**Kick-off memo: electric linear rod actuators, frames 63, 40 and 32**

Packaging and assembly machine builders want to replace pneumatic cylinders with electric axes without redrawing their machines. We need three electric rod actuators that bolt in where the cylinders were. The buyer adds motor, brake, drive and position switches. Values below are for frames 63 / 40 / 32.

**Performance**
- Volume: 3,000 of each frame a year.
- Stroke: 250 mm. Other strokes will follow to order and should change few pieces.
- Thrust, push and pull: 5,400 / 2,375 / 700 N, with 10.5 / 2.3 / 0.4 N m at the input shaft.
- Speed: 450 / 220 / 130 mm/s from a 3,000 rpm motor, 1:1.
- Repeatability 0.05 mm; rod rotation at most 0.5° each way.
- The machine guides the load, so there is no side load on the rod.

**Room and mass**
- Square: at most 85 / 62 / 52 mm.
- Length retracted, rod thread to input shaft: at most 575 / 520 / 485 mm.
- Mass: at most 6 / 3 / 2 kg.

**Interfaces**
- ISO 15552 bolt squares at both ends: 56.5 / 38 / 32.5 mm; M8 / M6 / M6 threads reaching 16 mm deep.
- Front centring: 45 / 35 / 30 d11. Face to rod shoulder: 37 / 30 / 26 mm.
- Rod thread: M16 x 1.5 / M12 x 1.25 / M10 x 1.25.
- Motor adapter pilot: 60 x 9 / 40 x 7 / 32 x 11 mm. Input shaft: 12 / 8 / 6 h6.
- Belt pull: 450 / 150 / 35 N, 15 mm behind the rear face.
- Buyers' 4 mm magnetic cylinder switches, tripping at 2.8 mT, must work over the whole stroke.

**Environment**
Factory halls with dust and splashes: IP54 at standstill. No relubrication.

**Shop**
We saw, mill, turn, grind and assemble. Regular suppliers cover forgings, castings, stampings, mouldings, extrusions, headed parts, sheet work, coatings and catalogue components.

# The design

Values in threes are for frames 63 / 40 / 32.

## What replacing a cylinder fixes

The bolt square fixes where force enters the housing, and the round nose and rod thread fix the front. Thrust acts both ways, so every joint from rod thread to mounting bolt must carry push and pull. Torque on the screw also tries to turn the rod.

## Decisions

**1. A ball screw turns and its nut pushes a tube.**
- At 3,000 rpm the speeds need leads of at least 9 / 4.4 / 2.6 mm. I choose 20 x 10, 12 x 5 and 10 x 3 screws, which give 500 / 250 / 150 mm/s.
- I buy them to a guaranteed efficiency of 90 %, which a rolling friction of 0.01 allows on all three. Torque is then thrust × lead / (2π × 0.90) = 9.55 / 2.10 / 0.37 N m. At 82 % it would be 10.5 / 2.3 / 0.41 N m, with nothing left for drag.
- I estimate the drag at 0.3 / 0.1 / 0.03 N m: 0.14 / 0.03 / 0.01 for keys and wiper, 0.10 / 0.03 / 0.01 for the bearings and 0.05 / 0.03 / 0.01 for the shaft seal.
- A sliding screw of 20 x 10 with friction of 0.12 reaches about 58 %. It would need 5,400 × 0.010 / (2π × 0.58) = 14.8 N m, so it loses.
- A turning nut with the screw as the rod would put a thread through the front seal. A smooth ground tube can be wiped.
- The price is that a ball screw back-drives. The buyer's motor brake must hold a vertical load. If a belt drives the screw and breaks, that brake holds nothing: where people can reach under the load, a second brake must grip the load's own guide, which costs the buyer room and money. The data sheet says so before the order, and the mounting instructions in the box forbid such a drive without that brake.

**2. The nut sits inside its carrier.** Placed end to end, nut and carrier would add 39 mm to frame 63. Instead the nut's threaded nose screws into the carrier, and its tail enters the bearing block at the end of the stroke. With the buffer pressed flat, at least 0.5 mm remains behind the tail on every frame.

**3. Two keys stop rotation.** A tube with flats would also do it, but a round lip can't seal on flats. Acetal keys in the carrier run in two guideways of the barrel.
- Frame 63: 10.5 N m / (2 × 0.0316 m) = 166 N a key, or about 5 MPa on its straight flank.
- Frame 32 twists most. With its key at the lower width limit, play is 0.16 mm, and 0.08 / 17 = 0.27° each way. The guideway's tolerance can bring that to about 0.3°.

**4. The barrel is an extrusion with short screws at its ends.**
- Tie rods would change with every stroke. With screws tapped into the corners, only barrel, ball screw and push tube change length.
- 6063-T6 gives the outline, screw channels and eight switch slots in one profile. Eight closed hollows take about 460 mm² out of frame 63's section: 460 × 309 mm × 2.7 g/cm³ = 0.38 kg.
- One broach sizes bore, guideways and dowel slots together, so the keys run true to the bore.

**5. The housing screws are also the mounting threads.** The standard puts the buyer's bolts in the same corners that the housing screws need. Each screw therefore has a hollow, tapped head.
- The head lies 0.5 mm below the face, so the buyer's flange seats on the housing.
- M8 screws are tightened to 9.4 kN and M6 to 5.8 kN. Frame 63's thrust is 5,400 / 4 = 1,350 N a screw. The buyer's M8 bolt loads the screw more: at 25 N m it pulls about 16 kN through it, and 16 kN / 36.6 mm² is about 430 MPa, against a yield of 640 MPa.
- They reach at least 16 mm into the barrel in M8 and 13 mm in M6, end chamfer included. Frames 40 and 32 share their screws.
- High-strength locker keeps them still when a mounting bolt is undone.
- The hexagon socket takes the first 4.5 mm (M8) or 3.5 mm (M6) of the head. The thread reaches 16 mm below the face but begins 5 or 4 mm down, so mounting bolts must be long enough.

**6. Thrust ends in the bearing block.** Two angular contact bearings, back to back and lightly preloaded, take both directions: 7302 B / 7200 B / 708 A. Clamping them with the end block would make the seam depend on bearing width. A threaded steel ring in the block's hub clamps them instead, and the two blocks meet metal on metal. On frame 63, 60 N m gives about 9.4 kN at a friction of 0.14, or 1.7 times the thrust.

**7. The rod is a stainless tube.** Frame 63's tube is 28 mm outside and 24 mm inside. Its weakest section, under the rear thread, has about 110 mm²: 5,400 / 110 = 49 MPa. It screws into the carrier with 12 / 10 / 8 turns. A PTFE-lined bronze bush guides it in front, and two acetal rings guide the carrier.

**8. The free screw tip gets a bush.** Retracted, frame 32's screw stands 285 mm ahead of its nut. If the nut clamped it perfectly, it would whirl at about 4,500 rpm. A nut doesn't clamp perfectly, so a fluted acetal bush steadies the tip in the tube, with 0.5 mm of play on diameter.

**9. The input shaft has a 3 mm radius at its root.** Belt pull bends it there: 450 N × 43.8 mm / 170 mm³ = 116 MPa on frame 63. Frames 40 and 32 see 126 and 69 MPa. The lock nut's thread, just ahead of the radius, sees up to about 99 / 122 / 54 MPa at its core, beside the bearing, and its notch is sharper. Its fatigue strength must be worked out before release.

**10. Air and dirt have separate paths.** Frame 63's rod displaces 616 mm² × 500 mm/s = 0.31 l/s. A sintered bronze breather in the cap passes it, and a 3 mm hole vents the tube. A wiper, two gaskets, an O-ring between the blocks and a shaft seal close the rest.

**11. The ends of travel are soft.** Rubber buffers stand 2 / 1.5 / 1 mm proud and are met 1 mm beyond the stroke. A steel ring on the cap's ribs backs the front one.

## How each family is made at 3,000 a year

- **Front cap:** die cast in A380. The die forms pockets, ribs and screw bosses; only the nose, spigot, seats, faces and holes are machined. Draft is 1° outside and 1.5° on the core.
- **Rear blocks:** sawn from one 6061-T6 profile per frame, then turned. Both share an outline and screw ways.
- **Barrel:** extruded, sawn, broached, faced, tapped, anodised.
- **Corner screws:** cold headed and rolled in 23MnB4, then tapped, tempered to class 8.8 and zinc plated.
- **Carrier, rod end, clamp ring:** turned from 6061-T6, stainless 303 and S355. Key pockets and spanner flats are milled.
- **Push tube:** drawn 304 tube, threaded and ground.
- **Keys, guide rings, tip bush, wiper:** injection moulded, the first three in acetal and the wiper in TPU. Keys are cored for even walls, and the guide rings are split to open over the carrier.
- **Gaskets and buffers:** cut on steel-rule dies from 0.5 mm compressed aramid fibre sheet and from nitrile sheet.
- **Bought:** ball screw with nut and machined ends, bearings, lock nut, washers, seals, rod bush, breather, magnet ring, dowels, clip and jam nut.

There are no cables inside. The magnet ring on the carrier works the buyer's switches through the barrel wall.

## Assembly, from the screw outwards

1. Fit bush, wiper, breather, backing ring, buffer, dowel and gasket to the cap.
2. Fit bearings, clamp ring, O-ring, buffer, dowels and gasket to the bearing block. Press the shaft seal into the end block.
3. Open magnet and guide rings over the carrier, add the keys, and lock the carrier onto the ball nut.
4. Fit tip bush and clip. The bush is wider than the carrier's neck, so it must come after the carrier.
5. Pass the journal through washers and bearings; tighten the lock nut.
6. Grease the screw. Lock the push tube into the carrier and the rod end into the tube.
7. Slide on the barrel, then the end block, and start the rear screws.
8. Fit the cap and start its screws. Run the stroke, then tighten both ends crosswise and add the jam nut.

To change the wiper, take off the jam nut, undo the four cap screws, whose locker needs heat, and draw the cap off over the rod.

## Check against the brief

| Target | Verdict |
|---|---|
| 250 mm stroke; others to order | Met: the carrier travels 250 mm, with 1 mm to spare at each end; three pieces change length |
| Thrust at rated torque | Missed on frame 32: at 90 % efficiency 0.03 N m is left, and drag takes about all of it. Frames 63 and 40 meet it by estimate, with 0.95 and 0.20 N m left for 0.3 and 0.1 N m of drag. The drag of all three is to be measured, and the guaranteed efficiency may raise the ball screws' price |
| Speed | The leads give 500 / 250 / 150 mm/s at 3,000 rpm; whirl of the free screw at that speed is to be tested |
| Repeatability 0.05 mm | To be tested; estimate 0.02 mm |
| Rotation 0.5° | Met with new keys, about 0.3° at worst; wear is to be tested |
| Square | Met: 76 / 55 / 46.5 mm over the cap, of 85 / 62 / 52 mm allowed |
| Length | Met: 519 / 469 / 438 mm, where the limit is 575 / 520 / 485 mm |
| Mass | Budget 4.8 / 2.4 / 1.6 kg is inside the limits of 6 / 3 / 2 kg. The three may come out 0.6 kg over budget together, mostly in the housings; to be weighed |
| Interfaces | Met in size, with the late thread start of decision 5: the nose is 44.9 / 34.9 / 29.9 mm, inside d11, the shoulder stands at 37 / 30 / 26 mm, and bolt squares, rod threads, pilots and input shafts have the brief's nominal sizes |
| Belt pull | To be tested for shaft fatigue, and for bearing life with full thrust on top |
| Switches | To be tested; estimate 5 mT, but 3.6 mT beside frame 32's cap screws |
| IP54 at standstill | To be tested |
| No relubrication | Greased for life, no nipple; to be tested. Key wear at full thrust and full speed together is the main doubt: frame 63's 5 MPa × 0.45 m/s = 2.3 MPa m/s is over ten times what dry acetal carries continuously, and grease may not make that up. Longer keys in a harder-wearing material have to be designed first |
| 3,000 a year | Processes suit it; not costed |

## Frame 32 has no torque to spare

Once frame 32's drag is measured, a lighter shaft seal or a screw rolled to a special lead has to make room for it. A lead of 2.7 mm would still give 135 mm/s and, at the 89 % that its flatter thread allows, leave 0.06 N m for drag, but a supplier has to be found for it. The model that follows has neither, and this holds up the release of frame 32.

design.py (build123d, millimetres) builds the pieces and their assembly, and ends with product, the parts list, where each made piece names the folder of its shop programs. Its other words: bodies: what moves as one, the first standing still; joins: how the copies of a body hold; joints: a tree, each at 0 in the pose drawn; stops: copies that meet at the end of a range; couples: gears, screws, belts and cables; order: each copy with the way it comes from, and how far; show: about six seconds of the product at work; stands: false if it is held, hung or bolted down; mounted: what a wall, door or bench holds; carries: the load of its use; yearly: how many are made in a year; spec: the ratings, loads, sizes and flows of such a product; drives: what moves each axis; unit: two parts of one bought reducer or screw; tolerances: datums, sizes and fits that matter, by piece. Part 1 of 2:

FILE: design.py
"""Electric rod actuators with ball screws, frames 63, 40 and 32, as sold: without motor, adapter or switches.

Each piece is built along its own z, which runs from the rod to the input shaft; its y is up.
"""
from math import radians, tan

from build123d import *


# ---- Sizes that the three frames share
STROKE = 250  # the stroke is made to order: it sets only the lengths of barrel, screw and push tube
OVERTRAVEL = 1  # at each end, before the carrier meets a buffer
LEAD_IN, BREAK = 0.5, 0.3  # chamfer on bores, spigots and shaft ends; on other turned edges
PILOT_PLAY, SPIGOT_PLAY = 0.04, 0.1  # come off a spigot in a bored seat, and one in the barrel's bore
SLIDE_PLAY, WASHER_PLAY = 0.2, 0.1  # on diameter: of the guide rings in the barrel; of washers and backing ring
TIP_PLAY, TIP_SLIP = 0.5, 0.2  # of the tip bush: in the tube's drawn bore; on the screw, across and along
SEAT_PLAY, JOURNAL_GRIP = 0.002, 0.005  # mid-tolerance of the bearings' seat J6, which stays snug in warm aluminium, and of their journal k5
GASKET_T, GASKET_GAP = 0.5, 0.45  # as cut, and under the corner screws' force
GASKET_PLAY, GASKET_INSET = 0.6, 0.25  # round spigots and screws; under the barrel's outline
O_CORD, O_DEEP, O_WIDE, O_AT = 1.5, 1.15, 2.1, 2  # O-ring between the blocks; its groove, and how far up the hub that begins
O_LEAD, O_MOUTH = 1.5, 0.6  # length and rise of the lead-in that the O-ring passes
CLAMP_NOSE, CLAMP_THREAD, CLAMP_CROWN, CLAMP_SLOT = 1.5, 6, 2, 4  # lengths of the clamp ring; its spanner slots
CLAMP_RESERVE = 0.5  # the bearing pair stands so far out of its seat: twice its width tolerance
BUFFER_GRIP = 0.6  # oversize in its seat
DOWEL_D, DOWEL_L, DOWEL_SLOT = 3, 10, 3.15  # ISO 2338 m6 pin, and the barrel's slot for it
DOWEL_IN, DOWEL_HOLE, DOWEL_TIGHT, DOWEL_SLIP = 5, 6, 2.97, 3.05  # depths of pin and hole; the two reamers
STUD_CHAMFER = 1
MOUNT_DEPTH = 16  # ISO 15552 thread depth BG
HEAD_SUNK, HEAD_EDGE = 0.5, 0.1  # corner screws below their faces; edge of the face that they bear on
BARREL_TAP = 22  # depth of the barrel's threads
FLUTE_R, FLUTE_DEEP, EDGE_R = 0.8, 0.4, 0.4  # three fine flutes in each face of the barrel; radius on all its edges
SLOT_D, SLOT_MOUTH, SLOT_SUNK = 4.2, 3, 2.2  # C-slot for 4 mm cylinder switches: bore, mouth and depth of its centre
HOLLOW_FROM, HOLLOW_TO, HOLLOW_WALL = 8, 19, 2.5  # eight closed hollows beside the bore of frame 63
KEY_GRIP, KEY_TOP = 0.08, 0.4  # in the pocket; under the guideway's floor
KEY_BAND = 0.05  # plus or minus on the key's width; its mould is cut steel-safe and corrected after the first shots
GUIDE_T, RING_SPLIT, GROOVE_PLAY = 1.5, 2, 0.2  # guide rings and magnet ring
LOBE_CORE = 1.5  # in the tip bush
FINE = 1  # pitch of the threads of push tube and clamp ring
VENT_D = 3  # lets the air in and out of the push tube
RELIEF_W, RELIEF_DEEP, RELIEF_OVER = 2, 0.7, 0.3  # run-out groove of fine threads; an inner one is so much wider than its thread
THREAD_START = 6  # the ball track begins so far behind the cap's face
LOCK_NUT_H = 8
INPUT_BLEND = 3  # radius at the root of the input shaft, which the belt of a parallel motor kit bends
SEAL_W, SEAL_WEB = 7, 2  # shaft seal, and the web that it stops on
LIP_GRIP, SEAL_GRIP, BUSH_GRIP = 0.3, 0.25, 0.06  # squeeze of a lip; oversize of seal and wiper, and of the rod bush
LIP_T, LIP_REACH, LIP_GAP = 0.6, 0.9, 1  # the wiper's lip: thickness, reach in front of its body, and room to flex behind it
WIPER_LAND = 1.5  # metal between wiper and rod bush
BREATHER_D, BREATHER_PITCH, BREATHER_HEAD, BREATHER_L = 9.73, 0.907, 10.6, 4.5  # ISO 228 G1/8
DRAFT, CORE_DRAFT = 1, 1.5  # of the die-cast cap
CAST_STOCK, CAST_R = 0.6, 1.5  # machining stock and corner radius of the cap
POCKET_FLARE, POCKET_SLOPE = 32, 45  # side walls and back of the cap's pockets, from their floor
NOSE_STEP, NOSE_CHAMFER, NOSE_BLEND = 0.5, 0.8, 0.5
RIB_W = 2.5  # inside the cap


class CornerScrew:
    """Hollow-head screw; the thread in its head is the ISO 15552 mounting thread RT.
    M8 is tightened to 15 N m (9.4 kN) and M6 to 7 N m (5.8 kN), with high-strength thread locker, so that undoing a mounting bolt
    can't turn it. The mounting bolts take their usual class 8.8 torque, 25 and 10 N m at most."""

    def __init__(self, d):
        def pick(m8, m6):
            return m8 if d == 8 else m6

        self.d, self.pitch, self.core = d, pick(1.25, 1), pick(6.8, 5)
        self.head_d, self.head_l = pick(12.5, 9.5), pick(22, 20)
        self.socket, self.socket_l = pick(8, 6), pick(4.5, 3.5)
        self.front_l, self.rear_l, self.thread_l = pick(28, 22), pick(78, 63), pick(24, 20)
        self.shank_d = pick(7.2, 5.35)  # the blank on which the thread is rolled
        self.hole_d, self.sink_d = pick(8.5, 6.4), pick(13.5, 10.2)
        self.sink_l = self.head_l + HEAD_SUNK
        self.tapped_l = MOUNT_DEPTH - HEAD_SUNK
        self.drilled_l = self.tapped_l + pick(2.5, 2)


M8, M6 = CornerScrew(8), CornerScrew(6)


class Frame:
    """The sizes of one frame; pick() takes them in the order 63, 40, 32."""

    def __init__(self, size):
        def pick(*three):
            return three[(63, 40, 32).index(size)]

        self.size = size
        self.along, self.height = pick(0, 134, 238), pick(305, 154, 23.25)
        self.out = pick(0, 3, 0)
        self.thrust, self.torque = pick(5400, 2375, 700), pick(10.5, 2.3, 0.4)  # N, and N m at the input shaft
        self.grams = pick(2800, 1250, 750) + pick(8, 4.6, 3.4) * STROKE

        # ISO 15552 faces
        self.bolts = pick(56.5, 38, 32.5)  # TG
        self.screw = pick(M8, M6, M6)  # RT
        self.nose_d, self.nose_l = pick(44.9, 34.9, 29.9), pick(28.5, 21.5, 18)  # B 45, 35, 30 d11; L2
        self.centring_l = pick(17.5, 11, 10.5)  # VD
        self.snout_d = self.nose_d - 2 * NOSE_STEP
        self.shoulder = pick(37, 30, 26)  # WH
        self.stud_d, self.stud_pitch, self.stud_l = pick(16, 12, 10), pick(1.5, 1.25, 1.25), pick(32, 24, 22)  # KK, A
        self.jam_af, self.jam_h = pick(24, 18, 16), pick(8, 6, 5)  # ISO 4035
        self.stud_neck, self.stud_relief = self.stud_d - 1.5 * self.stud_pitch, pick(2.5, 2, 2)
        self.jam_gap, self.jam_turn = pick(2.5, 3.5, 1.5), pick(25, 10, 15)

        # Front cap
        self.square = pick(75, 54, 45.5)
        self.cap_square, self.cap_l = self.square + 1, pick(34, 28.5, 24)
        self.floor, self.floor_w, self.floor_l = pick(31, 23, 18.5), pick(29, 17, 13.5), pick(19.5, 16.5, 14)  # side pockets
        self.rim_r = pick(5, 4, 3)
        self.mouth_d, self.mouth_l = pick(32, 23.5, 21.5), pick(4.5, 3, 3.5)  # so deep that the wiper's lip stays on the push tube
        self.breather_z = pick(11, 9.5, 8)
        self.room_square, self.room_z, self.step_z = pick(55.5, 38, 30), pick(4, 3, 3), pick(25.5, 21, 19)  # cored from the rear
        self.boss_d, self.lug_w = pick(17.5, 13.5, 13), pick(15, 12, 10)
        self.wall, self.cross_w = pick(3, 2.5, 2.2), pick(35, 22, 14.5)  # the rim that backs the gasket, and the shallow room inside it
        self.wiper_d, self.wiper_w = pick(36, 27, 24.5), pick(4.5, 3.5, 3)
        self.bush_d, self.bush_l = pick(32, 23, 20), pick(20, 15, 12)  # wrapped bush

        # Barrel
        self.barrel_square = self.square - 0.5
        self.slot_at = pick(23.5, 16, 11.5)
        self.flute_pitch = pick(8, 5.2, 4.4)
        self.bore, self.hollow = pick(60, 42, 34), pick(True, False, False)
        self.key_w, self.key_l = pick(8, 6, 5), pick(18, 13, 7.5)
        self.key_play = pick(0.14, 0.11, 0.11)  # in the guideway: the rod twists by 0.20, 0.25 and 0.30 degrees each way at most
        self.way_deep, self.key_deep = pick(4, 3, 2.5), pick(4, 3, 2.5)  # guideway and key pocket
        self.dowel_r = self.bore / 2 + 1.8

        # Rear blocks
        self.block_l, self.end_l = pick(36.5, 31.5, 28), pick(46, 38.5, 38)
        self.pilot_d, self.pilot_l = pick(60, 40, 32), pick(9, 7, 11)  # centres the motor adapter
        self.spigot_d, self.spigot_l = self.bore - SPIGOT_PLAY, pick(5, 4, 3)
        self.hub_d, self.hub_l = pick(54, 39, 31), pick(12, 7, 7)  # of the bearing block: holds the clamp ring and centres the end block
        self.o_bore = self.hub_d - 2.5
        self.tail_d, self.tail_room = pick(40, 25, 23), pick(10.5, 5.5, 7)  # clear of the ball nut with the buffer pressed flat
        self.abutment_d = pick(36, 24, 18.5)  # bore of the shoulder and of the ring that clamp the outer rings
        self.seal_d, self.web_bore = pick(22, 16, 16), pick(19, 13, 13)  # DIN 3760 seal and its shoulder
        self.recess_d, self.recess_l = pick(52, 33, 26), pick(26, 19, 22)  # for the coupling hub

        # End stops
        self.buffer_d, self.buffer_bore = pick(55, 37, 30), pick(45, 28, 23.5)
        self.buffer_t, self.buffer_proud = pick(6, 4, 3), pick(2, 1.5, 1)
        self.backing_bore, self.backing_t = pick(45, 26, 22), pick(3, 2, 2)  # DIN 988 ring under the front buffer

        # Screw and bearings; at full thrust each bearing lasts about 700 km, longer than its ball screw
        self.screw_d, self.lead, self.ball_d = pick(20, 12, 10), pick(10, 5, 3), pick(3.5, 2.4, 2)
        self.nut_d, self.nut_l = pick(38, 23, 21), pick(54, 40, 29)
        self.nut_thread, self.nut_pitch, self.nut_nose = pick(35, 20, 18), pick(1.5, 1, 1), pick(14, 10, 9)
        self.bearing, self.contact_angle = pick("7302 B", "7200 B", "708 A"), pick(40, 40, 30)
        self.journal_d, self.bearing_d, self.bearing_w = pick(15, 10, 8), pick(42, 30, 22), pick(13, 9, 7)
        self.seat_d, self.clamp_d = self.bearing_d + SEAT_PLAY, self.bearing_d + 2
        self.clamp_nose, self.clamp_crown = self.bearing_d - 0.4, self.clamp_d - 2 * RELIEF_DEEP
        self.washer_d, self.washer_t = pick(21, 16, 14), pick(1.5, 1.2, 1.2)  # DIN 988
        self.lock_nut_d, self.lock_pitch = pick(25, 18, 16), pick(1, 1, 0.75)
        self.input_d, self.input_l, self.flat_l = pick(12, 8, 6), pick(23.5, 18.5, 18), pick(22, 16, 14)
        self.tip_d, self.tip_l, self.tip_flat = pick(15, 8, 6), pick(8, 8, 7), pick(6.5, 3.3, 2.5)  # the flat, from the axis
        self.flutes, self.flute_r = pick(9, 6, 6), pick(2.6, 2, 1.8)  # of the tip bush
        self.clip, self.clip_d, self.clip_t = pick(10, 6, 5), pick(20, 12, 11), pick(1.2, 0.7, 0.7)  # DIN 6799

        # Rod
        self.tube_d = pick(28, 20, 18)
        self.collar_d, self.collar_l, self.flats = pick(20, 16, 12), pick(8, 7, 7), pick(17, 13, 10)  # SW
        self.flange_l = pick(2.5, 2, 2)
        self.rod_d, self.land_d = self.tube_d - 0.05, pick(30.5, 21.5, 18.8)  # as ground; the cap's bore between wiper and bush
        self.tube_bore = self.tube_d - 4
        self.tube_thread, self.plug_l = self.tube_bore + FINE, pick(14, 12, 10)  # 8 to 12 turns at each end of the tube
        self.relief_d, self.tube_tap = self.tube_thread - 2 * RELIEF_DEEP, self.plug_l + 1
        self.lip_d, self.heel_d, self.lip_root = self.rod_d - 2 * LIP_GRIP, self.tube_d + 1.2, self.wiper_w - 1.4  # of the wiper

        # Nut carrier
        self.carrier_d, self.carrier_l = self.bore - 1, pick(44, 35, 22)
        self.socket_d = pick(38, 25, 21.4)  # the push tube screws into it
        self.neck_bore, self.web = self.screw_d + 1, pick(4.5, 3.5, 2)
        self.guide_w, self.magnet_w = pick(6, 5, 3), pick(5, 4, 3)
        self.magnet_t = pick(4, 2, 2)  # frame 63 has its C-slots furthest from the magnet
        self.guide_seat = self.bore - SLIDE_PLAY - 2 * GUIDE_T
        self.magnet_seat = self.carrier_d - 2 * self.magnet_t
        land = (self.carrier_l - 2 * self.guide_w - self.magnet_w - self.key_l) / 5
        self.guide_z = (land, self.carrier_l - land - self.guide_w)
        self.magnet_z = self.guide_z[0] + self.guide_w + land
        self.key_z = self.magnet_z + self.magnet_w + land + self.key_l / 2
        self.key_floor = self.carrier_d / 2 - self.key_deep
        self.nut_seat, self.nut_room = self.web + LEAD_IN + self.nut_nose, self.nut_d + 0.2
        self.run_out_d, self.run_out_w = self.nut_thread + RELIEF_OVER, 2 * self.nut_pitch

        # Places along the axis, from the cap's front face
        stop = self.spigot_l + self.buffer_proud
        self.wiper_z = -self.nose_l + self.mouth_l
        self.bush_z = self.wiper_z + self.wiper_w + WIPER_LAND
        self.block_z = self.cap_l + 2 * (stop + OVERTRAVEL) + STROKE + self.carrier_l
        self.barrel_z = self.cap_l + GASKET_GAP
        self.barrel_l = self.block_z - GASKET_GAP - self.barrel_z
        self.end_z = self.block_z + self.block_l
        self.rear_z = self.end_z + self.end_l
        self.clamp_z = self.end_z + self.hub_l - CLAMP_THREAD - CLAMP_NOSE
        self.bearing_z = self.clamp_z - 2 * self.bearing_w
        self.lock_z = self.clamp_z + self.washer_t
        self.seal_z = self.rear_z + self.pilot_l - self.recess_l - SEAL_W - LEAD_IN
        self.buffer_z = (self.cap_l + stop - self.buffer_t, self.block_z - stop)
        self.buffer_seat = self.buffer_t - self.buffer_proud
        self.backing_z = self.buffer_z[0] - self.backing_t
        self.carrier_z = self.buffer_z[1] - OVERTRAVEL - self.carrier_l - self.out
        self.shoulder_z = -self.shoulder - self.out
        self.tube_z = self.shoulder_z + self.collar_l + self.flange_l
        self.tube_l = self.carrier_z - self.tube_z
        self.vent_at = self.tube_l - self.tube_tap - 4
        self.clip_z = THREAD_START - self.tip_l - self.clip_t
        self.travel = (-OVERTRAVEL - self.out, STROKE + OVERTRAVEL - self.out)

    def at(self, z=0, x=0, y=0, turn=0):
        """The place of a piece in this unit."""
        return Pos(self.along, -self.cap_square / 2, self.height) * Plane.YZ.location * Pos(x, y, z) * Rot(0, 0, turn)

    def corners(self):
        return [(x * self.bolts / 2, y * self.bolts / 2) for x, y in ((1, 1), (-1, 1), (-1, -1), (1, -1))]


F63, F40, F32 = FRAMES = Frame(63), Frame(40), Frame(32)


# ---- Sketches that several pieces use
def half_section(*points):
    """A profile to revolve about z, from (diameter, z) points; a third number chamfers that corner."""
    corners = [Vector(p[0] / 2, p[1]) for p in points]
    path = []
    for k, (point, corner) in enumerate(zip(points, corners)):
        sides = (corners[k - 1], corners[(k + 1) % len(corners)])
        path += [corner + (side - corner).normalized() * point[2] for side in sides] if len(point) > 2 else [corner]
    return Plane.XZ * Face(Wire.make_polygon(path))


def ring_section(inner, outer, length, edge=0):
    """Half section of a plain ring that stands on z = 0, with its outer edges chamfered."""
    broken = (edge,) if edge else ()
    return half_section((inner, 0), (outer, 0, *broken), (outer, length, *broken), (inner, length))


def corner_r(f, square):
    """The corners are concentric with the screws."""
    return (square - f.bolts) / 2


def block_section(f):
    """Outline of both rear blocks, with the ways for the rear screws."""
    with BuildSketch() as section:
        RectangleRounded(f.square, f.square, corner_r(f, f.square))
        with Locations(f.corners()):
            Circle(f.screw.hole_d / 2, mode=Mode.SUBTRACT)
    return section.sketch


def barrel_bore(f, stock=0):
    """The round bore with the keys' guideways and the dowels' slots, sized to H9; stock is left a side for the broach."""
    with BuildSketch() as bore:
        Circle(f.bore / 2 - stock)
        Rectangle(f.key_w + f.key_play - 2 * stock, f.bore + 2 * (f.way_deep - stock))
        Rectangle(2 * (f.dowel_r - stock) + DOWEL_SLOT, DOWEL_SLOT - 2 * stock)
        fillet(bore.vertices(), EDGE_R)
    return bore.sketch


def barrel_hollows(f):
    """Two beside the bore behind each face."""
    with BuildSketch() as hollows:
        with PolarLocations((HOLLOW_FROM + HOLLOW_TO) / 2, 4):
            Rectangle(HOLLOW_TO - HOLLOW_FROM, f.barrel_square - 2 * HOLLOW_WALL)
        Circle(f.bore / 2 + HOLLOW_WALL, mode=Mode.SUBTRACT)
        fillet(hollows.vertices(), 1.2)
    return hollows.sketch


def barrel_section(f, stock=0):
    half = f.barrel_square / 2
    with BuildSketch() as section:
        RectangleRounded(f.barrel_square, f.barrel_square, corner_r(f, f.barrel_square))
        with PolarLocations(half, 4):
            with Locations((0, f.slot_at), (0, -f.slot_at)):  # C-slots
                Rectangle(2 * SLOT_SUNK, SLOT_MOUTH, mode=Mode.SUBTRACT)
                with Locations((-SLOT_SUNK, 0)):
                    Circle(SLOT_D / 2, mode=Mode.SUBTRACT)
            with Locations([(FLUTE_R - FLUTE_DEEP, k * f.flute_pitch) for k in (-1, 0, 1)]):
                Circle(FLUTE_R, mode=Mode.SUBTRACT)
        fillet([v for v in section.vertices() if max(abs(v.X), abs(v.Y)) > half - 0.01 and min(abs(v.X), abs(v.Y)) < f.bolts / 2 - 0.01], EDGE_R)
        add(barrel_bore(f, stock), mode=Mode.SUBTRACT)
        if f.hollow:
            add(barrel_hollows(f), mode=Mode.SUBTRACT)
        with Locations(f.corners()):
            Circle(f.screw.core / 2, mode=Mode.SUBTRACT)
    return section.sketch


# ---- Housing
def make_barrel(f):
    """Both ends are flat, and bear on their gaskets all over."""
    with BuildPart() as barrel:
        extrude(barrel_section(f), f.barrel_l)
        for end in (Plane.XY.offset(f.barrel_l), Plane.XY.rotated((180, 0, 0))):
            with Locations(end):
                Cone(f.bore / 2 - 1, f.bore / 2 + LEAD_IN, 1 + LEAD_IN, align=(Align.CENTER, Align.CENTER, Align.MAX), mode=Mode.SUBTRACT)
                with Locations(f.corners()):
                    CounterSinkHole(f.screw.d / 2, f.screw.d / 2 + 0.2, BARREL_TAP, 90)
    return barrel.part


def cap_pocket(f):
    """The top pocket of the cap: a flat floor, flared walls and a sloping back."""
    rise, ahead = f.cap_square / 2 - f.floor + 3, 5
    floor = Plane((0, f.floor, 0), x_dir=(1, 0, 0), z_dir=(0, 1, -tan(radians(DRAFT))))
    with BuildPart() as pocket:
        for up in (0, rise):
            with BuildSketch(floor.offset(up)):
                with Locations((0, ahead)):
                    Rectangle(f.floor_w + 2 * up / tan(radians(POCKET_FLARE)), ahead + f.floor_l + up / tan(radians(POCKET_SLOPE)),
                              align=(Align.CENTER, Align.MAX))
        loft(ruled=True)
        open_sides = pocket.faces().sort_by(Axis.Y)[-1].edges() + pocket.faces().sort_by(Axis.Z)[0].edges()
        fillet([e for e in pocket.edges() if e not in open_sides], CAST_R)
    return pocket.part


def cap_room(f):
    """What the die's core hollows out from the rear: a deep room round the rod, and a shallow cross
    whose corners stay solid to back the gasket beside the barrel's C-slots."""
    rear = Plane.XY.offset(f.cap_l + CAST_STOCK)
    long, wide = f.barrel_square - 2 * f.wall, f.cross_w
    with BuildPart() as room:
        for across, up, floor in ((f.room_square, f.room_square, f.room_z), (long, wide, f.step_z), (wide, long, f.step_z)):
            with BuildPart():
                with BuildSketch(rear):
                    RectangleRounded(across, up, CAST_R + 0.5)
                extrude(amount=floor - rear.origin.Z, taper=CORE_DRAFT)
                fillet(faces().sort_by(Axis.Z)[0].edges(), 1)
        with BuildSketch(rear):  # bosses of the screws
            with Locations(f.corners()):
                Circle(f.boss_d / 2)
        extrude(amount=-f.cap_l, taper=-CORE_DRAFT, mode=Mode.SUBTRACT)
        with BuildSketch(Plane.XY.offset(f.backing_z + CAST_STOCK)):  # ribs that carry the buffer's backing ring
            with PolarLocations(f.backing_bore / 2 + 0.5, 4, 45):
                SlotOverall(f.bore / 2, RIB_W, align=(Align.MIN, Align.CENTER))
        extrude(amount=-f.cap_l, taper=-CORE_DRAFT, mode=Mode.SUBTRACT)
        with BuildSketch(rear):
            with Locations((f.dowel_r + 2, 0)):
                SlotOverall(DOWEL_D + 7, DOWEL_D + 2.5)
        extrude(amount=f.step_z - rear.origin.Z, taper=-CORE_DRAFT, mode=Mode.SUBTRACT)
    return room.part


def cap_lugs(f):
    """The cap's spigot is four lugs, which run down to the floor of its room."""
    top, foot = f.cap_l + f.spigot_l + CAST_STOCK, f.room_z - 0.5
    inner, outer, lean = f.buffer_d - 2 * CAST_STOCK, f.bore + CAST_STOCK, 2 * tan(radians(CORE_DRAFT))
    with BuildPart() as lugs:
        for turn in (0, 90):
            with BuildSketch(Plane.XY.offset(top)):
                Rectangle(f.lug_w, f.square, turn)
            extrude(amount=foot - top, taper=-CORE_DRAFT)
        root = outer + lean * (top - f.step_z)
        revolve(half_section((inner, top), (outer, top), (root, f.step_z - 1), (root, foot), (inner - lean * (top - foot), foot)), Axis.Z, mode=Mode.INTERSECT)
    return lugs.part


def make_cap_casting(f):
    """The front cap as it leaves the die, parted at its rear face."""
    lean = 2 * tan(radians(DRAFT))
    tip, nose, waist, seat = -f.nose_l - CAST_STOCK, f.nose_d + CAST_STOCK / 2, f.land_d - CAST_STOCK, f.bush_d - CAST_STOCK
    with BuildPart() as casting:
        with BuildSketch(Plane.XY.offset(f.cap_l)) as base:
            RectangleRounded(f.cap_square, f.cap_square, corner_r(f, f.cap_square))
        extrude(amount=-f.cap_l - CAST_STOCK, taper=DRAFT)
        with PolarLocations(0, 4):
            add(cap_pocket(f), mode=Mode.SUBTRACT)
        sides = [face for face in casting.faces().filter_by(GeomType.PLANE) if any(v.Z > f.cap_l - 0.01 for v in face.vertices())]
        rims = [e for face in sides for e in face.edges() if 0 < e.center().Z < f.cap_l - 1 and min(abs(e.center().X), abs(e.center().Y)) < f.bolts / 2 - 0.1]
        fillet(rims, f.rim_r)
        fillet(casting.faces().sort_by(Axis.Z)[0].edges(), 1.2)
        extrude(base.sketch, CAST_STOCK)
        revolve(half_section((0, tip), (nose, tip), (nose + lean * f.nose_l, 0), (0, 0)), Axis.Z)
        fillet(casting.faces().filter_by(Plane.XY).filter_by_position(Axis.Z, -1, 0)[0].inner_wires()[0].edges(), 0.8)
        add(cap_room(f), mode=Mode.SUBTRACT)
        add(cap_lugs(f))
        revolve(half_section((0, tip), (f.mouth_d - CAST_STOCK, tip), (waist, f.wiper_z + f.wiper_w), (seat, f.room_z + 0.1), (0, f.room_z + 0.1)),
                Axis.Z, mode=Mode.SUBTRACT)
        with BuildSketch(Plane.XY.offset(-CAST_STOCK)):
            with Locations(f.corners()):
                Circle(f.screw.sink_d / 2 - CAST_STOCK / 2)
        extrude(amount=f.screw.sink_l, taper=CORE_DRAFT, mode=Mode.SUBTRACT)
        with BuildSketch(Plane.XY.offset(f.cap_l + CAST_STOCK)):
            with Locations(f.corners()):
                Circle(f.screw.hole_d / 2 - CAST_STOCK / 2)
        extrude(amount=f.screw.sink_l - f.cap_l - 3 * CAST_STOCK, taper=CORE_DRAFT, mode=Mode.SUBTRACT)
    return casting.part


def make_front_cap(f):
    tip, mouth, floor, wide = -f.nose_l, f.cap_l + f.spigot_l, f.backing_z, 2 * f.square
    with BuildPart() as cap:
        add(make_cap_casting(f))
        revolve(half_section(
            (f.mouth_d, tip, BREAK), (f.snout_d, tip, NOSE_CHAMFER), (f.snout_d, -f.centring_l - NOSE_STEP), (f.nose_d, -f.centring_l), (f.nose_d, 0), (wide, 0),
            (wide, f.cap_l), (f.spigot_d, f.cap_l), (f.spigot_d, mouth, LEAD_IN), (f.buffer_d, mouth, BREAK), (f.buffer_d, floor),
            (f.bush_d + 2 * LEAD_IN, floor), (f.bush_d + 2 * LEAD_IN, f.room_z), (f.bush_d, f.room_z - LEAD_IN), (f.bush_d, f.bush_z),
            (f.land_d, f.bush_z), (f.land_d, f.wiper_z + f.wiper_w), (f.wiper_d, f.wiper_z + f.wiper_w), (f.wiper_d, f.wiper_z), (f.mouth_d, f.wiper_z),
        ), Axis.Z, mode=Mode.INTERSECT)
        fillet(cap.faces().filter_by(Plane.XY).filter_by_position(Axis.Z, -0.1, 0.1)[0].inner_wires().sort_by(SortBy.LENGTH)[-1].edges(), NOSE_BLEND)
        with Locations(Plane.XY.rotated((180, 0, 0))):
            with Locations(f.corners()):
                CounterBoreHole(f.screw.hole_d / 2, f.screw.sink_d / 2, f.screw.sink_l, f.cap_l)
        with Locations(Plane((0, breather_y(f), f.breather_z), z_dir=(0, 1, 0))):
            Cylinder(BREATHER_D / 2, f.floor - f.tube_d / 2, align=(Align.CENTER, Align.CENTER, Align.MAX), mode=Mode.SUBTRACT)
            Cone(BREATHER_HEAD / 2 - 1, BREATHER_HEAD / 2 + 1, 2, mode=Mode.SUBTRACT)
        with Locations((f.dowel_r, 0, f.cap_l)):
            Cylinder(DOWEL_TIGHT / 2, 2 * DOWEL_HOLE, mode=Mode.SUBTRACT)
    return cap.part


def breather_y(f):
    """Height of the pocket's floor at the breather."""
    return f.floor + f.breather_z * tan(radians(DRAFT))


def make_bearing_block(f):
    """z = 0 is the face toward the barrel. It takes the thrust both ways, on its shoulder and on the clamp ring in its hub."""
    wide, top, hub = 2 * f.square, f.block_l + f.hub_l, f.hub_d - PILOT_PLAY
    floor, seat, mouth = f.buffer_seat - f.spigot_l, f.bearing_z - f.block_z, f.clamp_z - f.block_z - CLAMP_RESERVE
    with BuildPart() as block:
        extrude(Pos(0, 0, -f.spigot_l) * block_section(f), f.spigot_l + top)
        revolve(half_section(
            (f.buffer_d, -f.spigot_l, BREAK), (f.spigot_d, -f.spigot_l, LEAD_IN), (f.spigot_d, 0), (wide, 0), (wide, f.block_l), (hub, f.block_l), (hub, top, LEAD_IN),
            (f.clamp_d, top, BREAK), (f.clamp_d, mouth + RELIEF_W), (f.clamp_d + RELIEF_OVER, mouth + RELIEF_W), (f.clamp_d + RELIEF_OVER, mouth),
            (f.seat_d, mouth, BREAK), (f.seat_d, seat), (f.abutment_d, seat), (f.abutment_d, f.tail_room),
            (f.tail_d, f.tail_room), (f.tail_d, floor), (f.buffer_d, floor),
        ), Axis.Z, mode=Mode.INTERSECT)
        chamfer(block.faces().filter_by(Plane.XY).filter_by_position(Axis.Z, f.block_l - 0.1, f.block_l + 0.1).sort_by(SortBy.AREA)[-1].outer_wire().edges(), BREAK)  # the seam
        revolve(Pos(0, 0, f.block_l + O_AT) * ring_section(f.hub_d - 2 * O_DEEP, wide, O_WIDE), Axis.Z, mode=Mode.SUBTRACT)
        with Locations((f.dowel_r, 0, 0), (f.dowel_r, 0, f.block_l)):
            Cylinder(DOWEL_TIGHT / 2, 2 * DOWEL_HOLE, mode=Mode.SUBTRACT)
    return block.part


def make_clamp_ring(f):
    """z = 0 bears on the outer rings, whatever their width. Tightened to 60, 20 and 6 N m: one and a half times the thrust or more."""
    crown = CLAMP_NOSE + CLAMP_THREAD
    with BuildPart() as ring:
        revolve(half_section((f.abutment_d, 0), (f.clamp_nose, 0, BREAK), (f.clamp_nose, CLAMP_NOSE), (f.clamp_d, CLAMP_NOSE, RELIEF_DEEP), (f.clamp_d, crown),
                             (f.clamp_crown, crown), (f.clamp_crown, crown + CLAMP_CROWN), (f.abutment_d, crown + CLAMP_CROWN)), Axis.Z)
        with BuildSketch(Plane.XY.offset(crown)):  # for a castellated socket
            with PolarLocations(0, 2, angular_range=180):
                Rectangle(f.hub_d, CLAMP_SLOT)
        extrude(amount=CLAMP_CROWN, mode=Mode.SUBTRACT)
    return ring.part


def make_end_block(f):
    """z = 0 lies on the bearing block, metal on metal, and nothing of it touches the bearings."""
    wide, back, seal = 2 * f.square, f.end_l + f.pilot_l, f.seal_z - f.end_z
    with BuildPart() as block:
        extrude(block_section(f), back)
        chamfer(block.faces().sort_by(Axis.Z)[0].outer_wire().edges(), BREAK)  # the seam
        revolve(half_section(
            (f.hub_d, O_LEAD), (f.hub_d + 2 * O_MOUTH, 0), (wide, 0), (wide, f.end_l),
            (f.pilot_d - PILOT_PLAY, f.end_l), (f.pilot_d - PILOT_PLAY, back, LEAD_IN), (f.recess_d, back, LEAD_IN), (f.recess_d, back - f.recess_l),
            (f.seal_d, back - f.recess_l, LEAD_IN), (f.seal_d, seal), (f.web_bore, seal), (f.web_bore, seal - SEAL_WEB), (f.hub_d, seal - SEAL_WEB),
        ), Axis.Z, mode=Mode.INTERSECT)
        with Locations(Plane.XY.offset(f.end_l)):
            with Locations(f.corners()):
                Hole(f.screw.sink_d / 2, f.screw.sink_l)
        with Locations((f.dowel_r, 0, 0)):
            Cylinder(DOWEL_SLIP / 2, 2 * DOWEL_HOLE, mode=Mode.SUBTRACT)
    return block.part


def gasket_square(f):
    return f.barrel_square - 2 * GASKET_INSET


def gasket_section(f):
    with BuildSketch() as section:
        RectangleRounded(gasket_square(f), gasket_square(f), corner_r(f, gasket_square(f)))
        with Locations(f.corners()):
            Circle((f.screw.d + GASKET_PLAY) / 2, mode=Mode.SUBTRACT)
        Circle((f.spigot_d + GASKET_PLAY) / 2, mode=Mode.SUBTRACT)
        SlotOverall(2 * f.dowel_r + DOWEL_SLOT, DOWEL_SLOT, mode=Mode.SUBTRACT)
    return section.sketch


def make_gasket(f):
    """Hard fibre sheet that carries the screws' force itself: that force sets its squeeze, whatever the sheet's thickness."""
    with BuildPart() as gasket:
        extrude(gasket_section(f), GASKET_T)
    return gasket.part


def make_buffer(f):
    """End stop of the carrier, 80 Shore A, backed all over; it takes about the rated thrust before metal meets.
    It rings the screw or the tube, and so is captive."""
    with BuildPart() as buffer:
        revolve(ring_section(f.buffer_bore, f.buffer_d + BUFFER_GRIP, f.buffer_t), Axis.Z)
    return buffer.part


def make_wiper(f):
    """z = 0 is the front wall of its groove; a thin lip, free to flex, reaches forward onto the rod."""
    outer, back = f.wiper_d + SEAL_GRIP, f.heel_d + 2 * LIP_T
    with BuildPart() as wiper:
        revolve(half_section((outer, 0), (outer, f.wiper_w, 0.4), (f.heel_d, f.wiper_w), (f.heel_d, f.lip_root),
                             (f.lip_d, BREAK - LIP_REACH), (f.lip_d, -LIP_REACH), (f.lip_d + 2 * LIP_T, -LIP_REACH), (back, f.lip_root),
                             (back + 2 * LIP_GAP, f.lip_root), (back + 2 * LIP_GAP + 0.2, 0)), Axis.Z)
    return wiper.part


def make_corner_screw(s, length):
    """z = 0 is the face under the head; the shank points to -z."""
    root, top = s.thread_l - length, s.head_l
    with BuildPart() as screw:
        revolve(half_section((0, -length), (s.d, -length, 0.6), (s.d, root), (s.shank_d, root), (s.shank_d, 0), (s.head_d, 0, HEAD_EDGE), (s.head_d, top, 0.4),
                             (s.d, top), (s.d, top - s.tapped_l), (s.core, top - s.tapped_l), (s.core, top - s.drilled_l),
                             (0, top - s.drilled_l - 0.3 * s.core)), Axis.Z)
        with BuildSketch(Plane.XY.offset(top)):
            RegularPolygon(s.socket / 2 + 0.025, 6, major_radius=False)
        extrude(amount=-s.socket_l, mode=Mode.SUBTRACT)
    return screw.part


def make_cap_screw(s):
    return make_corner_screw(s, s.front_l)


def make_rear_screw(s):
    """Holds both rear blocks on the barrel, and takes the motor adapter's screw."""
    return make_corner_screw(s, s.rear_l)


# ---- Rod
def make_rod_end(f):
    """z = 0 is the shoulder behind the stud."""
    neck, relief, face = f.stud_neck, f.relief_d, f.collar_l + f.flange_l
    with BuildPart() as end:
        revolve(half_section(
            (0, -f.stud_l), (f.stud_d, -f.stud_l, STUD_CHAMFER), (f.stud_d, -f.stud_relief), (neck, -f.stud_relief), (neck, 0), (f.collar_d, 0, LEAD_IN),
            (f.collar_d, f.collar_l), (f.rod_d, f.collar_l, LEAD_IN), (f.rod_d, face), (relief, face), (relief, face + RELIEF_W),
            (f.tube_thread, face + RELIEF_W), (f.tube_thread, face + f.plug_l, RELIEF_DEEP), (0, face + f.plug_l),
        ), Axis.Z)
        with BuildSketch():
            with PolarLocations(f.flats / 2, 2):
                Rectangle(f.collar_d, f.collar_d, align=(Align.MIN, Align.CENTER))
        extrude(amount=f.collar_l - LEAD_IN, mode=Mode.SUBTRACT)
    return end.part


def make_push_tube(f):
    """Threaded inside for the rod end, and outside for the carrier's socket."""
    ground = f.tube_l - f.tube_tap
    with BuildPart() as tube:
        revolve(half_section((f.tube_thread, 0), (f.rod_d, 0, BREAK), (f.rod_d, ground), (f.tube_d, ground), (f.tube_d, f.tube_l, RELIEF_DEEP),
                             (f.tube_bore, f.tube_l, BREAK), (f.tube_bore, f.tube_tap), (f.tube_thread, f.tube_tap)), Axis.Z)
        with Locations(Plane((0, f.rod_d / 2, f.vent_at), z_dir=(0, 1, 0))):
            Hole(VENT_D / 2, f.rod_d / 2)
    return tube.part


def make_nut_carrier(f):
    """z = 0 is the floor of the socket, on which the push tube is drawn tight."""
    relief, run_out = f.tube_d + RELIEF_OVER, f.web + f.run_out_w
    with BuildPart() as carrier:
        revolve(half_section(
            (f.neck_bore, 0), (relief, 0), (relief, -RELIEF_W), (f.tube_d, -RELIEF_W), (f.tube_d, -f.plug_l, BREAK), (f.socket_d, -f.plug_l, BREAK), (f.socket_d, 0, LEAD_IN),
            (f.carrier_d, 0, BREAK), (f.carrier_d, f.carrier_l, BREAK), (f.nut_room, f.carrier_l, LEAD_IN), (f.nut_room, f.nut_seat), (f.nut_thread, f.nut_seat),
            (f.nut_thread, run_out), (f.run_out_d, run_out), (f.run_out_d, f.web), (f.neck_bore, f.web),
        ), Axis.Z)
        for z, seat, width in carrier_grooves(f):
            revolve(Pos(0, 0, z) * ring_section(seat, f.bore, width), Axis.Z, mode=Mode.SUBTRACT)
        for side in (1, -1):
            with BuildSketch(Plane((0, side * f.key_floor, f.key_z), x_dir=(0, 0, 1), z_dir=(0, side, 0))):
                SlotOverall(f.key_l - KEY_GRIP, f.key_w - KEY_GRIP)
            extrude(amount=f.key_deep, mode=Mode.SUBTRACT)
    return carrier.part


def carrier_grooves(f):
    """Start, floor diameter and width of the grooves for the guide rings and the magnet."""
    rings = [(z, f.guide_seat, f.guide_w) for z in f.guide_z] + [(f.magnet_z, f.magnet_seat, f.magnet_w)]
    return [(z - GROOVE_PLAY / 2, seat, width + GROOVE_PLAY) for z, seat, width in sorted(rings)]


def make_guide_ring(f):
    """Split, so that it opens over the carrier."""
    with BuildPart() as ring:
        revolve(ring_section(f.guide_seat, f.bore - SLIDE_PLAY, f.guide_w, BREAK), Axis.Z)
        Box(RING_SPLIT, f.bore, 3 * f.guide_w, align=(Align.CENTER, Align.MAX, Align.CENTER), mode=Mode.SUBTRACT)
    return ring.part


def key_height(f):
    return f.bore / 2 + f.way_deep - KEY_TOP - f.key_floor


def make_key(f):
    """Stands on z = 0 and is cored from below; its grip in the pocket need only last until the barrel shuts it in."""
    wall = f.key_w / 3
    with BuildPart() as key:
        with BuildSketch():
            SlotOverall(f.key_l, f.key_w)
        extrude(amount=key_height(f))
        chamfer(key.faces().sort_by(Axis.Z)[-1].edges(), 0.4)
        with BuildSketch():
            SlotOverall(f.key_l - 2 * wall, f.key_w - 2 * wall)
        extrude(amount=key_height(f) - wall, taper=1, mode=Mode.SUBTRACT)
    return key.part


def make_tip_bush(f):
    """Steadies the screw's tip in the push tube and turns with it on a flat; its flutes pass air and grease."""
    outer, bore, length = f.tube_bore - TIP_PLAY, f.tip_d + TIP_SLIP, f.tip_l - TIP_SLIP
    with BuildPart() as bush:
        revolve(half_section((bore, 0), (outer, 0, LEAD_IN), (outer, length, LEAD_IN), (bore, length, BREAK)), Axis.Z)
        with BuildSketch():
            Circle(bore / 2 + BREAK / 2)
            Rectangle(outer, 2 * f.tip_flat + TIP_SLIP, mode=Mode.SUBTRACT)
            split(bisect_by=Plane.XZ)
        extrude(amount=length - BREAK)
        with PolarLocations(outer / 2, f.flutes, 90 + 180 / f.flutes):
            Cylinder(f.flute_r, 3 * f.tip_l, mode=Mode.SUBTRACT)
        with PolarLocations((outer + bore) / 4, f.flutes, 90):  # the lobes are cored
            Hole(LOBE_CORE / 2)
    return bush.part


# ---- Bought parts
def ball_track(f):
    """One right-hand turn of the screw's track."""
    radius = f.screw_d / 2 + 0.15 * f.ball_d
    with BuildPart() as track:
        with BuildLine() as path:
            Helix(f.lead, f.lead, radius)
        with BuildSketch(Plane.XZ):
            with Locations((radius, 0)):
                Circle(f.ball_d / 2)
        sweep(path=path.line, is_frenet=True)
    return Pos(0, 0, 0.3) * Rot(0, 0, 45) * track.part


def make_ball_screw(f):
    """Rolled shaft with its ends machined to drawing; z = 0 is the cap's front face.
    Screw, nut, bearings and guides are greased for life at assembly, so there is no nipple."""
    shoulder, thread_end, end = f.bearing_z - f.washer_t, f.lock_z + LOCK_NUT_H + 1, f.rear_z + f.input_l
    tip, groove, seat = f.clip_z - 2, (f.clip_z - 0.05, f.clip_z + f.clip_t), f.journal_d + JOURNAL_GRIP
    root = thread_end - LEAD_IN + (f.journal_d - f.input_d) / 2  # the thread's chamfer runs on down to the input shaft
    with BuildPart() as screw:
        revolve(half_section(
            (0, tip), (f.tip_d, tip, LEAD_IN), (f.tip_d, groove[0]), (f.clip, groove[0]), (f.clip, groove[1]), (f.tip_d, groove[1]), (f.tip_d, THREAD_START),
            (f.screw_d, THREAD_START, LEAD_IN), (f.screw_d, shoulder), (seat, shoulder), (seat, f.clamp_z), (f.journal_d, f.clamp_z),
            (f.journal_d, thread_end - LEAD_IN), (f.input_d, root), (f.input_d, end, LEAD_IN), (0, end),
        ), Axis.Z)
        fillet(screw.edges().filter_by(GeomType.CIRCLE).filter_by_position(Axis.Z, root - 0.1, root + 0.1), INPUT_BLEND)
        with Locations([(0, 0, THREAD_START + k * f.lead) for k in range(-2, int((shoulder - THREAD_START) / f.lead) + 2)]):
            add(ball_track(f), mode=Mode.SUBTRACT)
        with Locations((0, 0.4 * f.input_d, end)):  # flat for the coupling hub's set screw
            Box(f.input_d, f.input_d, f.flat_l, align=(Align.CENTER, Align.MIN, Align.MAX), mode=Mode.SUBTRACT)
        with Locations((0, -f.tip_flat, THREAD_START)):  # flat for the tip bush
            Box(f.tip_d, f.tip_d, 2 * f.tip_l, align=(Align.CENTER, Align.MAX, Align.MAX), mode=Mode.SUBTRACT)
    return screw.part


def make_ball_nut(f):
    """z = 0 is the shoulder behind its threaded nose."""
    tail = f.nut_l - f.nut_nose
    with BuildPart() as nut:
        revolve(half_section((f.screw_d + 0.1, -f.nut_nose), (f.nut_thread, -f.nut_nose, LEAD_IN), (f.nut_thread, 0), (f.nut_d, 0),
                             (f.nut_d, tail, LEAD_IN), (f.screw_d + 0.1, tail)), Axis.Z)
        with Locations(Plane((f.nut_d / 2, 0, tail - 3), z_dir=(1, 0, 0))):  # for the pin spanner
            Hole(1.5, 2.5)
        for turn, share in ((90, 0.35), (210, 0.5), (330, 0.65)):  # the ball returns lie just under the surface
            with BuildSketch(Plane(Rot(0, 0, turn) * Pos(f.nut_d / 2, 0, share * tail) * Rot(0, 90, 0))):
                SlotOverall(f.lead + 2.5 * f.ball_d, 2.5 * f.ball_d, 30)
            extrude(amount=-1, mode=Mode.SUBTRACT)
    return nut.part


def raceway(f):
    """Pitch diameter and ball diameter of the angular contact bearing."""
    return (f.journal_d + f.bearing_d) / 2, 0.28 * (f.bearing_d - f.journal_d)


def make_inner_ring(f):
    pitch, ball = raceway(f)
    with BuildPart() as ring:
        revolve(half_section((f.journal_d, 0, BREAK), (pitch - 0.6 * ball, 0), (pitch - 0.6 * ball, f.bearing_w), (f.journal_d, f.bearing_w, BREAK)), Axis.Z)
        with Locations((0, 0, f.bearing_w / 2)):
            Torus(pitch / 2, ball / 2 + 0.03, mode=Mode.SUBTRACT)
    return ring.part


def make_outer_ring(f):
    """The outer ring with the balls. The two bearings stand back to back; their faces are ground so that clamping them together gives a light preload."""
    pitch, ball = raceway(f)
    with BuildPart() as ring:
        revolve(ring_section(pitch + 0.6 * ball, f.bearing_d, f.bearing_w, BREAK), Axis.Z)
        with Locations((0, 0, f.bearing_w / 2)):
            with PolarLocations(pitch / 2, int(2.6 * pitch / ball)):
                Sphere(ball / 2)
    return ring.part


def make_washer(f):
    with BuildPart() as washer:
        revolve(ring_section(f.journal_d + WASHER_PLAY, f.washer_d, f.washer_t), Axis.Z)
    return washer.part


def make_backing_ring(f):
    """Lies on the cap's ribs and lugs, and gives the front buffer a full seat."""
    with BuildPart() as ring:
        revolve(ring_section(f.backing_bore, f.buffer_d - WASHER_PLAY, f.backing_t), Axis.Z)
    return ring.part


def make_o_ring(f):
    with BuildPart() as ring:
        Torus((f.o_bore + O_CORD) / 2, O_CORD / 2)
    return ring.part


def make_lock_nut(f):
    """Draws the inner rings together; tightened to 20, 6 and 2.5 N m."""
    with BuildPart() as nut:
        revolve(ring_section(f.journal_d, f.lock_nut_d, LOCK_NUT_H, LEAD_IN), Axis.Z)
        with PolarLocations(f.lock_nut_d / 2, 4):
            Box(4, 3, 3 * LOCK_NUT_H, mode=Mode.SUBTRACT)
    return nut.part


def make_shaft_seal(f):
    """Open toward the bearings, at z = 0."""
    lip, outer = f.input_d - 2 * LIP_GRIP, f.seal_d + SEAL_GRIP
    with BuildPart() as seal:
        revolve(half_section((outer, 0, BREAK), (outer, SEAL_W), (lip + 1.5, SEAL_W), (lip + 1.5, 3.5), (lip, 2), (lip, 1.5), (lip + 1.5, 0.8),
                             (lip + 3.5, 0.8), (lip + 3.5, SEAL_W - 1.5), (outer - 3, SEAL_W - 1.5), (outer - 3, 0)), Axis.Z)
    return seal.part


def make_rod_bush(f):
    with BuildPart() as bush:
        revolve(ring_section(f.tube_d + 0.05, f.bush_d + BUSH_GRIP, f.bush_l, 0.4), Axis.Z)
    return bush.part


def make_magnet_ring(f):
    """Split, so that it opens over the carrier."""
    with BuildPart() as ring:
        revolve(ring_section(f.magnet_seat, f.carrier_d, f.magnet_w), Axis.Z)
        Box(RING_SPLIT, f.bore, 3 * f.magnet_w, align=(Align.CENTER, Align.MAX, Align.CENTER), mode=Mode.SUBTRACT)
    return ring.part


def make_clip(f):
    with BuildPart() as clip:
        with BuildSketch():
            Circle(f.clip_d / 2)
            Circle(f.clip / 2, mode=Mode.SUBTRACT)
            Rectangle(f.clip_d, 0.83 * f.clip, align=(Align.MIN, Align.CENTER), mode=Mode.SUBTRACT)
        extrude(amount=f.clip_t)
    return clip.part


def make_jam_nut(f):
    with BuildPart() as nut:
        with BuildSketch():
            RegularPolygon(f.jam_af / 2, 6, major_radius=False)
        extrude(amount=f.jam_h)
        wide, edge = 1.2 * f.jam_af, 0.06 * f.jam_af
        revolve(half_section((f.stud_d, 0), (f.jam_af - 0.4, 0), (wide, edge), (wide, f.jam_h - edge), (f.jam_af - 0.4, f.jam_h), (f.stud_d, f.jam_h)),
                Axis.Z, mode=Mode.INTERSECT)
    return nut.part


def make_breather():
    """z = 0 is its slotted face."""
    sunk = (BREATHER_HEAD - BREATHER_D) / 2
    with BuildPart() as breather:
        revolve(half_section((0, 0), (BREATHER_HEAD, 0), (BREATHER_D, -sunk), (BREATHER_D, -BREATHER_L, LEAD_IN), (0, -BREATHER_L)), Axis.Z)
        Box(2 * BREATHER_HEAD, 1.2, 2.4, mode=Mode.SUBTRACT)
    return breather.part


def make_dowel():
    with BuildPart() as dowel:
        revolve(ring_section(0, DOWEL_D, DOWEL_L, BREAK), Axis.Z)
    return dowel.part


# ---- The copies of one unit
def placed(f):
    """The copies of each piece of one unit, in their places."""
    def copies(piece, *places):
        return [place * piece for place in places]

    s, flip = f.screw, Rot(180, 0, 0)
    bearings = [f.at(f.bearing_z + k * f.bearing_w) for k in (0, 1)]
    seams = [z - (GASKET_GAP + GASKET_T) / 2 for z in (f.barrel_z, f.block_z)]
    pins = (f.cap_l - DOWEL_IN, f.block_z + DOWEL_IN - DOWEL_L, f.block_z + f.block_l - DOWEL_IN)
    return {
        "barrel": f.at(f.barrel_z) * make_barrel(f),
        "cap": f.at() * make_front_cap(f),
        "bearing block": f.at(f.block_z) * make_bearing_block(f),
        "end block": f.at(f.end_z) * make_end_block(f),
        "gaskets": copies(make_gasket(f), *map(f.at, seams)),
        "dowels": copies(make_dowel(), *[f.at(z, f.dowel_r) for z in pins]),
        "cap screws": copies(make_cap_screw(s), *[f.at(s.sink_l, x, y) * flip for x, y in f.corners()]),
        "rear screws": copies(make_rear_screw(s), *[f.at(f.rear_z - s.sink_l, x, y) for x, y in f.corners()]),
        "breather": f.at(f.breather_z, 0, breather_y(f)) * Rot(-90, 0, 0) * make_breather(),
        "wiper": f.at(f.wiper_z) * make_wiper(f),
        "rod bush": f.at(f.bush_z) * make_rod_bush(f),
        "buffers": copies(make_buffer(f), *map(f.at, f.buffer_z)),
        "backing ring": f.at(f.backing_z) * make_backing_ring(f),
        "outer rings": copies(make_outer_ring(f), *bearings),
        "clamp ring": f.at(f.clamp_z) * make_clamp_ring(f),
        "o-ring": f.at(f.end_z + O_AT + O_WIDE / 2) * make_o_ring(f),
        "seal": f.at(f.seal_z) * make_shaft_seal(f),
        "screw": f.at() * make_ball_screw(f),
        "inner rings": copies(make_inner_ring(f), *bearings),
        "washers": copies(make_washer(f), f.at(f.bearing_z - f.washer_t), f.at(f.lock_z - f.washer_t)),
        "lock nut": f.at(f.lock_z) * make_lock_nut(f),
        "tip bush": f.at(THREAD_START - f.tip_l + TIP_SLIP) * make_tip_bush(f),
        "clip": f.at(f.clip_z, turn=-90) * make_clip(f),
        "ball nut": f.at(f.carrier_z + f.nut_seat) * make_ball_nut(f),
        "carrier": f.at(f.carrier_z) * make_nut_carrier(f),
        "guide rings": copies(make_guide_ring(f), *[f.at(f.carrier_z + z, turn=turn) for z, turn in zip(f.guide_z, (90, -90))]),
        "magnet": f.at(f.carrier_z + f.magnet_z) * make_magnet_ring(f),
        "keys": copies(make_key(f), *[f.at(f.carrier_z + f.key_z, turn=turn) * Pos(f.key_floor, 0, 0) * Rot(0, 90, 0) for turn in (90, -90)]),
        "tube": f.at(f.tube_z) * make_push_tube(f),
        "rod end": f.at(f.shoulder_z) * make_rod_end(f),
        "jam nut": f.at(f.shoulder_z - f.jam_gap - f.jam_h, turn=f.jam_turn) * make_jam_nut(f),
    }

if __name__ == "__main__":
    large, middle, small = map(placed, FRAMES)
    assembly = Compound(children=[
        large["barrel"],  # Barrel 63-1
        large["cap"],  # Front cap 63-1
        large["bearing block"],  # Bearing block 63-1
        large["end block"],  # End block 63-1
        *large["gaskets"],  # Gasket 63
        *large["dowels"],  # Dowel
        *large["cap screws"],  # Cap screw M8
        *large["rear screws"],  # Rear screw M8
        large["breather"],  # Breather-1
        large["wiper"],  # Wiper 63-1
        large["rod bush"],  # Rod bush 63-1
        *large["buffers"],  # Buffer 63
        large["backing ring"],  # Backing ring 63-1
        *large["outer rings"],  # Bearing outer ring 63
        large["clamp ring"],  # Clamp ring 63-1
        large["o-ring"],  # O-ring 63-1
        large["seal"],  # Shaft seal 63-1
        large["screw"],  # Ball screw 63-1
        *large["inner rings"],  # Bearing inner ring 63
        *large["washers"],  # Support washer 63
        large["lock nut"],  # Lock nut 63-1
        large["tip bush"],  # Tip bush 63-1
        large["clip"],  # Retaining clip 63-1
        large["ball nut"],  # Ball nut 63-1
        large["carrier"],  # Nut carrier 63-1
        *large["guide rings"],  # Guide ring 63
        large["magnet"],  # Magnet ring 63-1
        *large["keys"],  # Key 63
        large["tube"],  # Push tube 63-1
        large["rod end"],  # Rod end 63-1
        large["jam nut"],  # Jam nut 63-1
        middle["barrel"],  # Barrel 40-1
        middle["cap"],  # Front cap 40-1
        middle["bearing block"],  # Bearing block 40-1
        middle["end block"],  # End block 40-1
        *middle["gaskets"],  # Gasket 40
        *middle["dowels"],  # Dowel
        *middle["cap screws"],  # Cap screw M6
        *middle["rear screws"],  # Rear screw M6
        middle["breather"],  # Breather-2
        middle["wiper"],  # Wiper 40-1
        middle["rod bush"],  # Rod bush 40-1
        *middle["buffers"],  # Buffer 40
        middle["backing ring"],  # Backing ring 40-1
        *middle["outer rings"],  # Bearing outer ring 40
        middle["clamp ring"],  # Clamp ring 40-1
        middle["o-ring"],  # O-ring 40-1
        middle["seal"],  # Shaft seal 40-1
        middle["screw"],  # Ball screw 40-1
        *middle["inner rings"],  # Bearing inner ring 40
        *middle["washers"],  # Support washer 40
        middle["lock nut"],  # Lock nut 40-1
        middle["tip bush"],  # Tip bush 40-1
        middle["clip"],  # Retaining clip 40-1
        middle["ball nut"],  # Ball nut 40-1
        middle["carrier"],  # Nut carrier 40-1
        *middle["guide rings"],  # Guide ring 40
        middle["magnet"],  # Magnet ring 40-1
        *middle["keys"],  # Key 40
        middle["tube"],  # Push tube 40-1
        middle["rod end"],  # Rod end 40-1
        middle["jam nut"],  # Jam nut 40-1
        small["barrel"],  # Barrel 32-1
        small["cap"],  # Front cap 32-1
        small["bearing block"],  # Bearing block 32-1
        small["end block"],  # End block 32-1
        *small["gaskets"],  # Gasket 32
        *small["dowels"],  # Dowel
        *small["cap screws"],  # Cap screw M6
        *small["rear screws"],  # Rear screw M6
        small["breather"],  # Breather-3
        small["wiper"],  # Wiper 32-1
        small["rod bush"],  # Rod bush 32-1
        *small["buffers"],  # Buffer 32
        small["backing ring"],  # Backing ring 32-1
        *small["outer rings"],  # Bearing outer ring 32
        small["clamp ring"],  # Clamp ring 32-1
        small["o-ring"],  # O-ring 32-1
        small["seal"],  # Shaft seal 32-1
        small["screw"],  # Ball screw 32-1
        *small["inner rings"],  # Bearing inner ring 32
        *small["washers"],  # Support washer 32
        small["lock nut"],  # Lock nut 32-1
        small["tip bush"],  # Tip bush 32-1
        small["clip"],  # Retaining clip 32-1
        small["ball nut"],  # Ball nut 32-1
        small["carrier"],  # Nut carrier 32-1
        *small["guide rings"],  # Guide ring 32
        small["magnet"],  # Magnet ring 32-1
        *small["keys"],  # Key 32
        small["tube"],  # Push tube 32-1
        small["rod end"],  # Rod end 32-1
        small["jam nut"],  # Jam nut 32-1
    ])


# ---- The product
BACK, FORTH, UP, DOWN = [1, 0, 0], [-1, 0, 0], [0, 0, 1], [0, 0, -1]


def thread(male, d, pitch, start, end, x=0, y=0):
    return {"male": male, "d": d, "pitch": pitch, "from": [x, y, start], "to": [x, y, end]}


def made(name, material, finish, **more):
    return {name: {"folder": name.lower().replace(" ", "_"), "material": material, "finish": finish, **more}}


def bought(name, sold_as, material, finish, **more):
    return {name: {"bought": sold_as, "material": material, "finish": finish, **more}}


def screw_pieces(s):
    pieces = {}
    for name, length in (("Cap screw", s.front_l), ("Rear screw", s.rear_l)):
        threads = [thread(True, s.d, s.pitch, -length, s.thread_l - length), thread(False, s.d, s.pitch, s.head_l - s.socket_l, s.head_l - s.tapped_l)]
        pieces |= made(f"{name} M{s.d}", "bolt steel 23MnB4", "zinc steel", threads=threads)
    return pieces
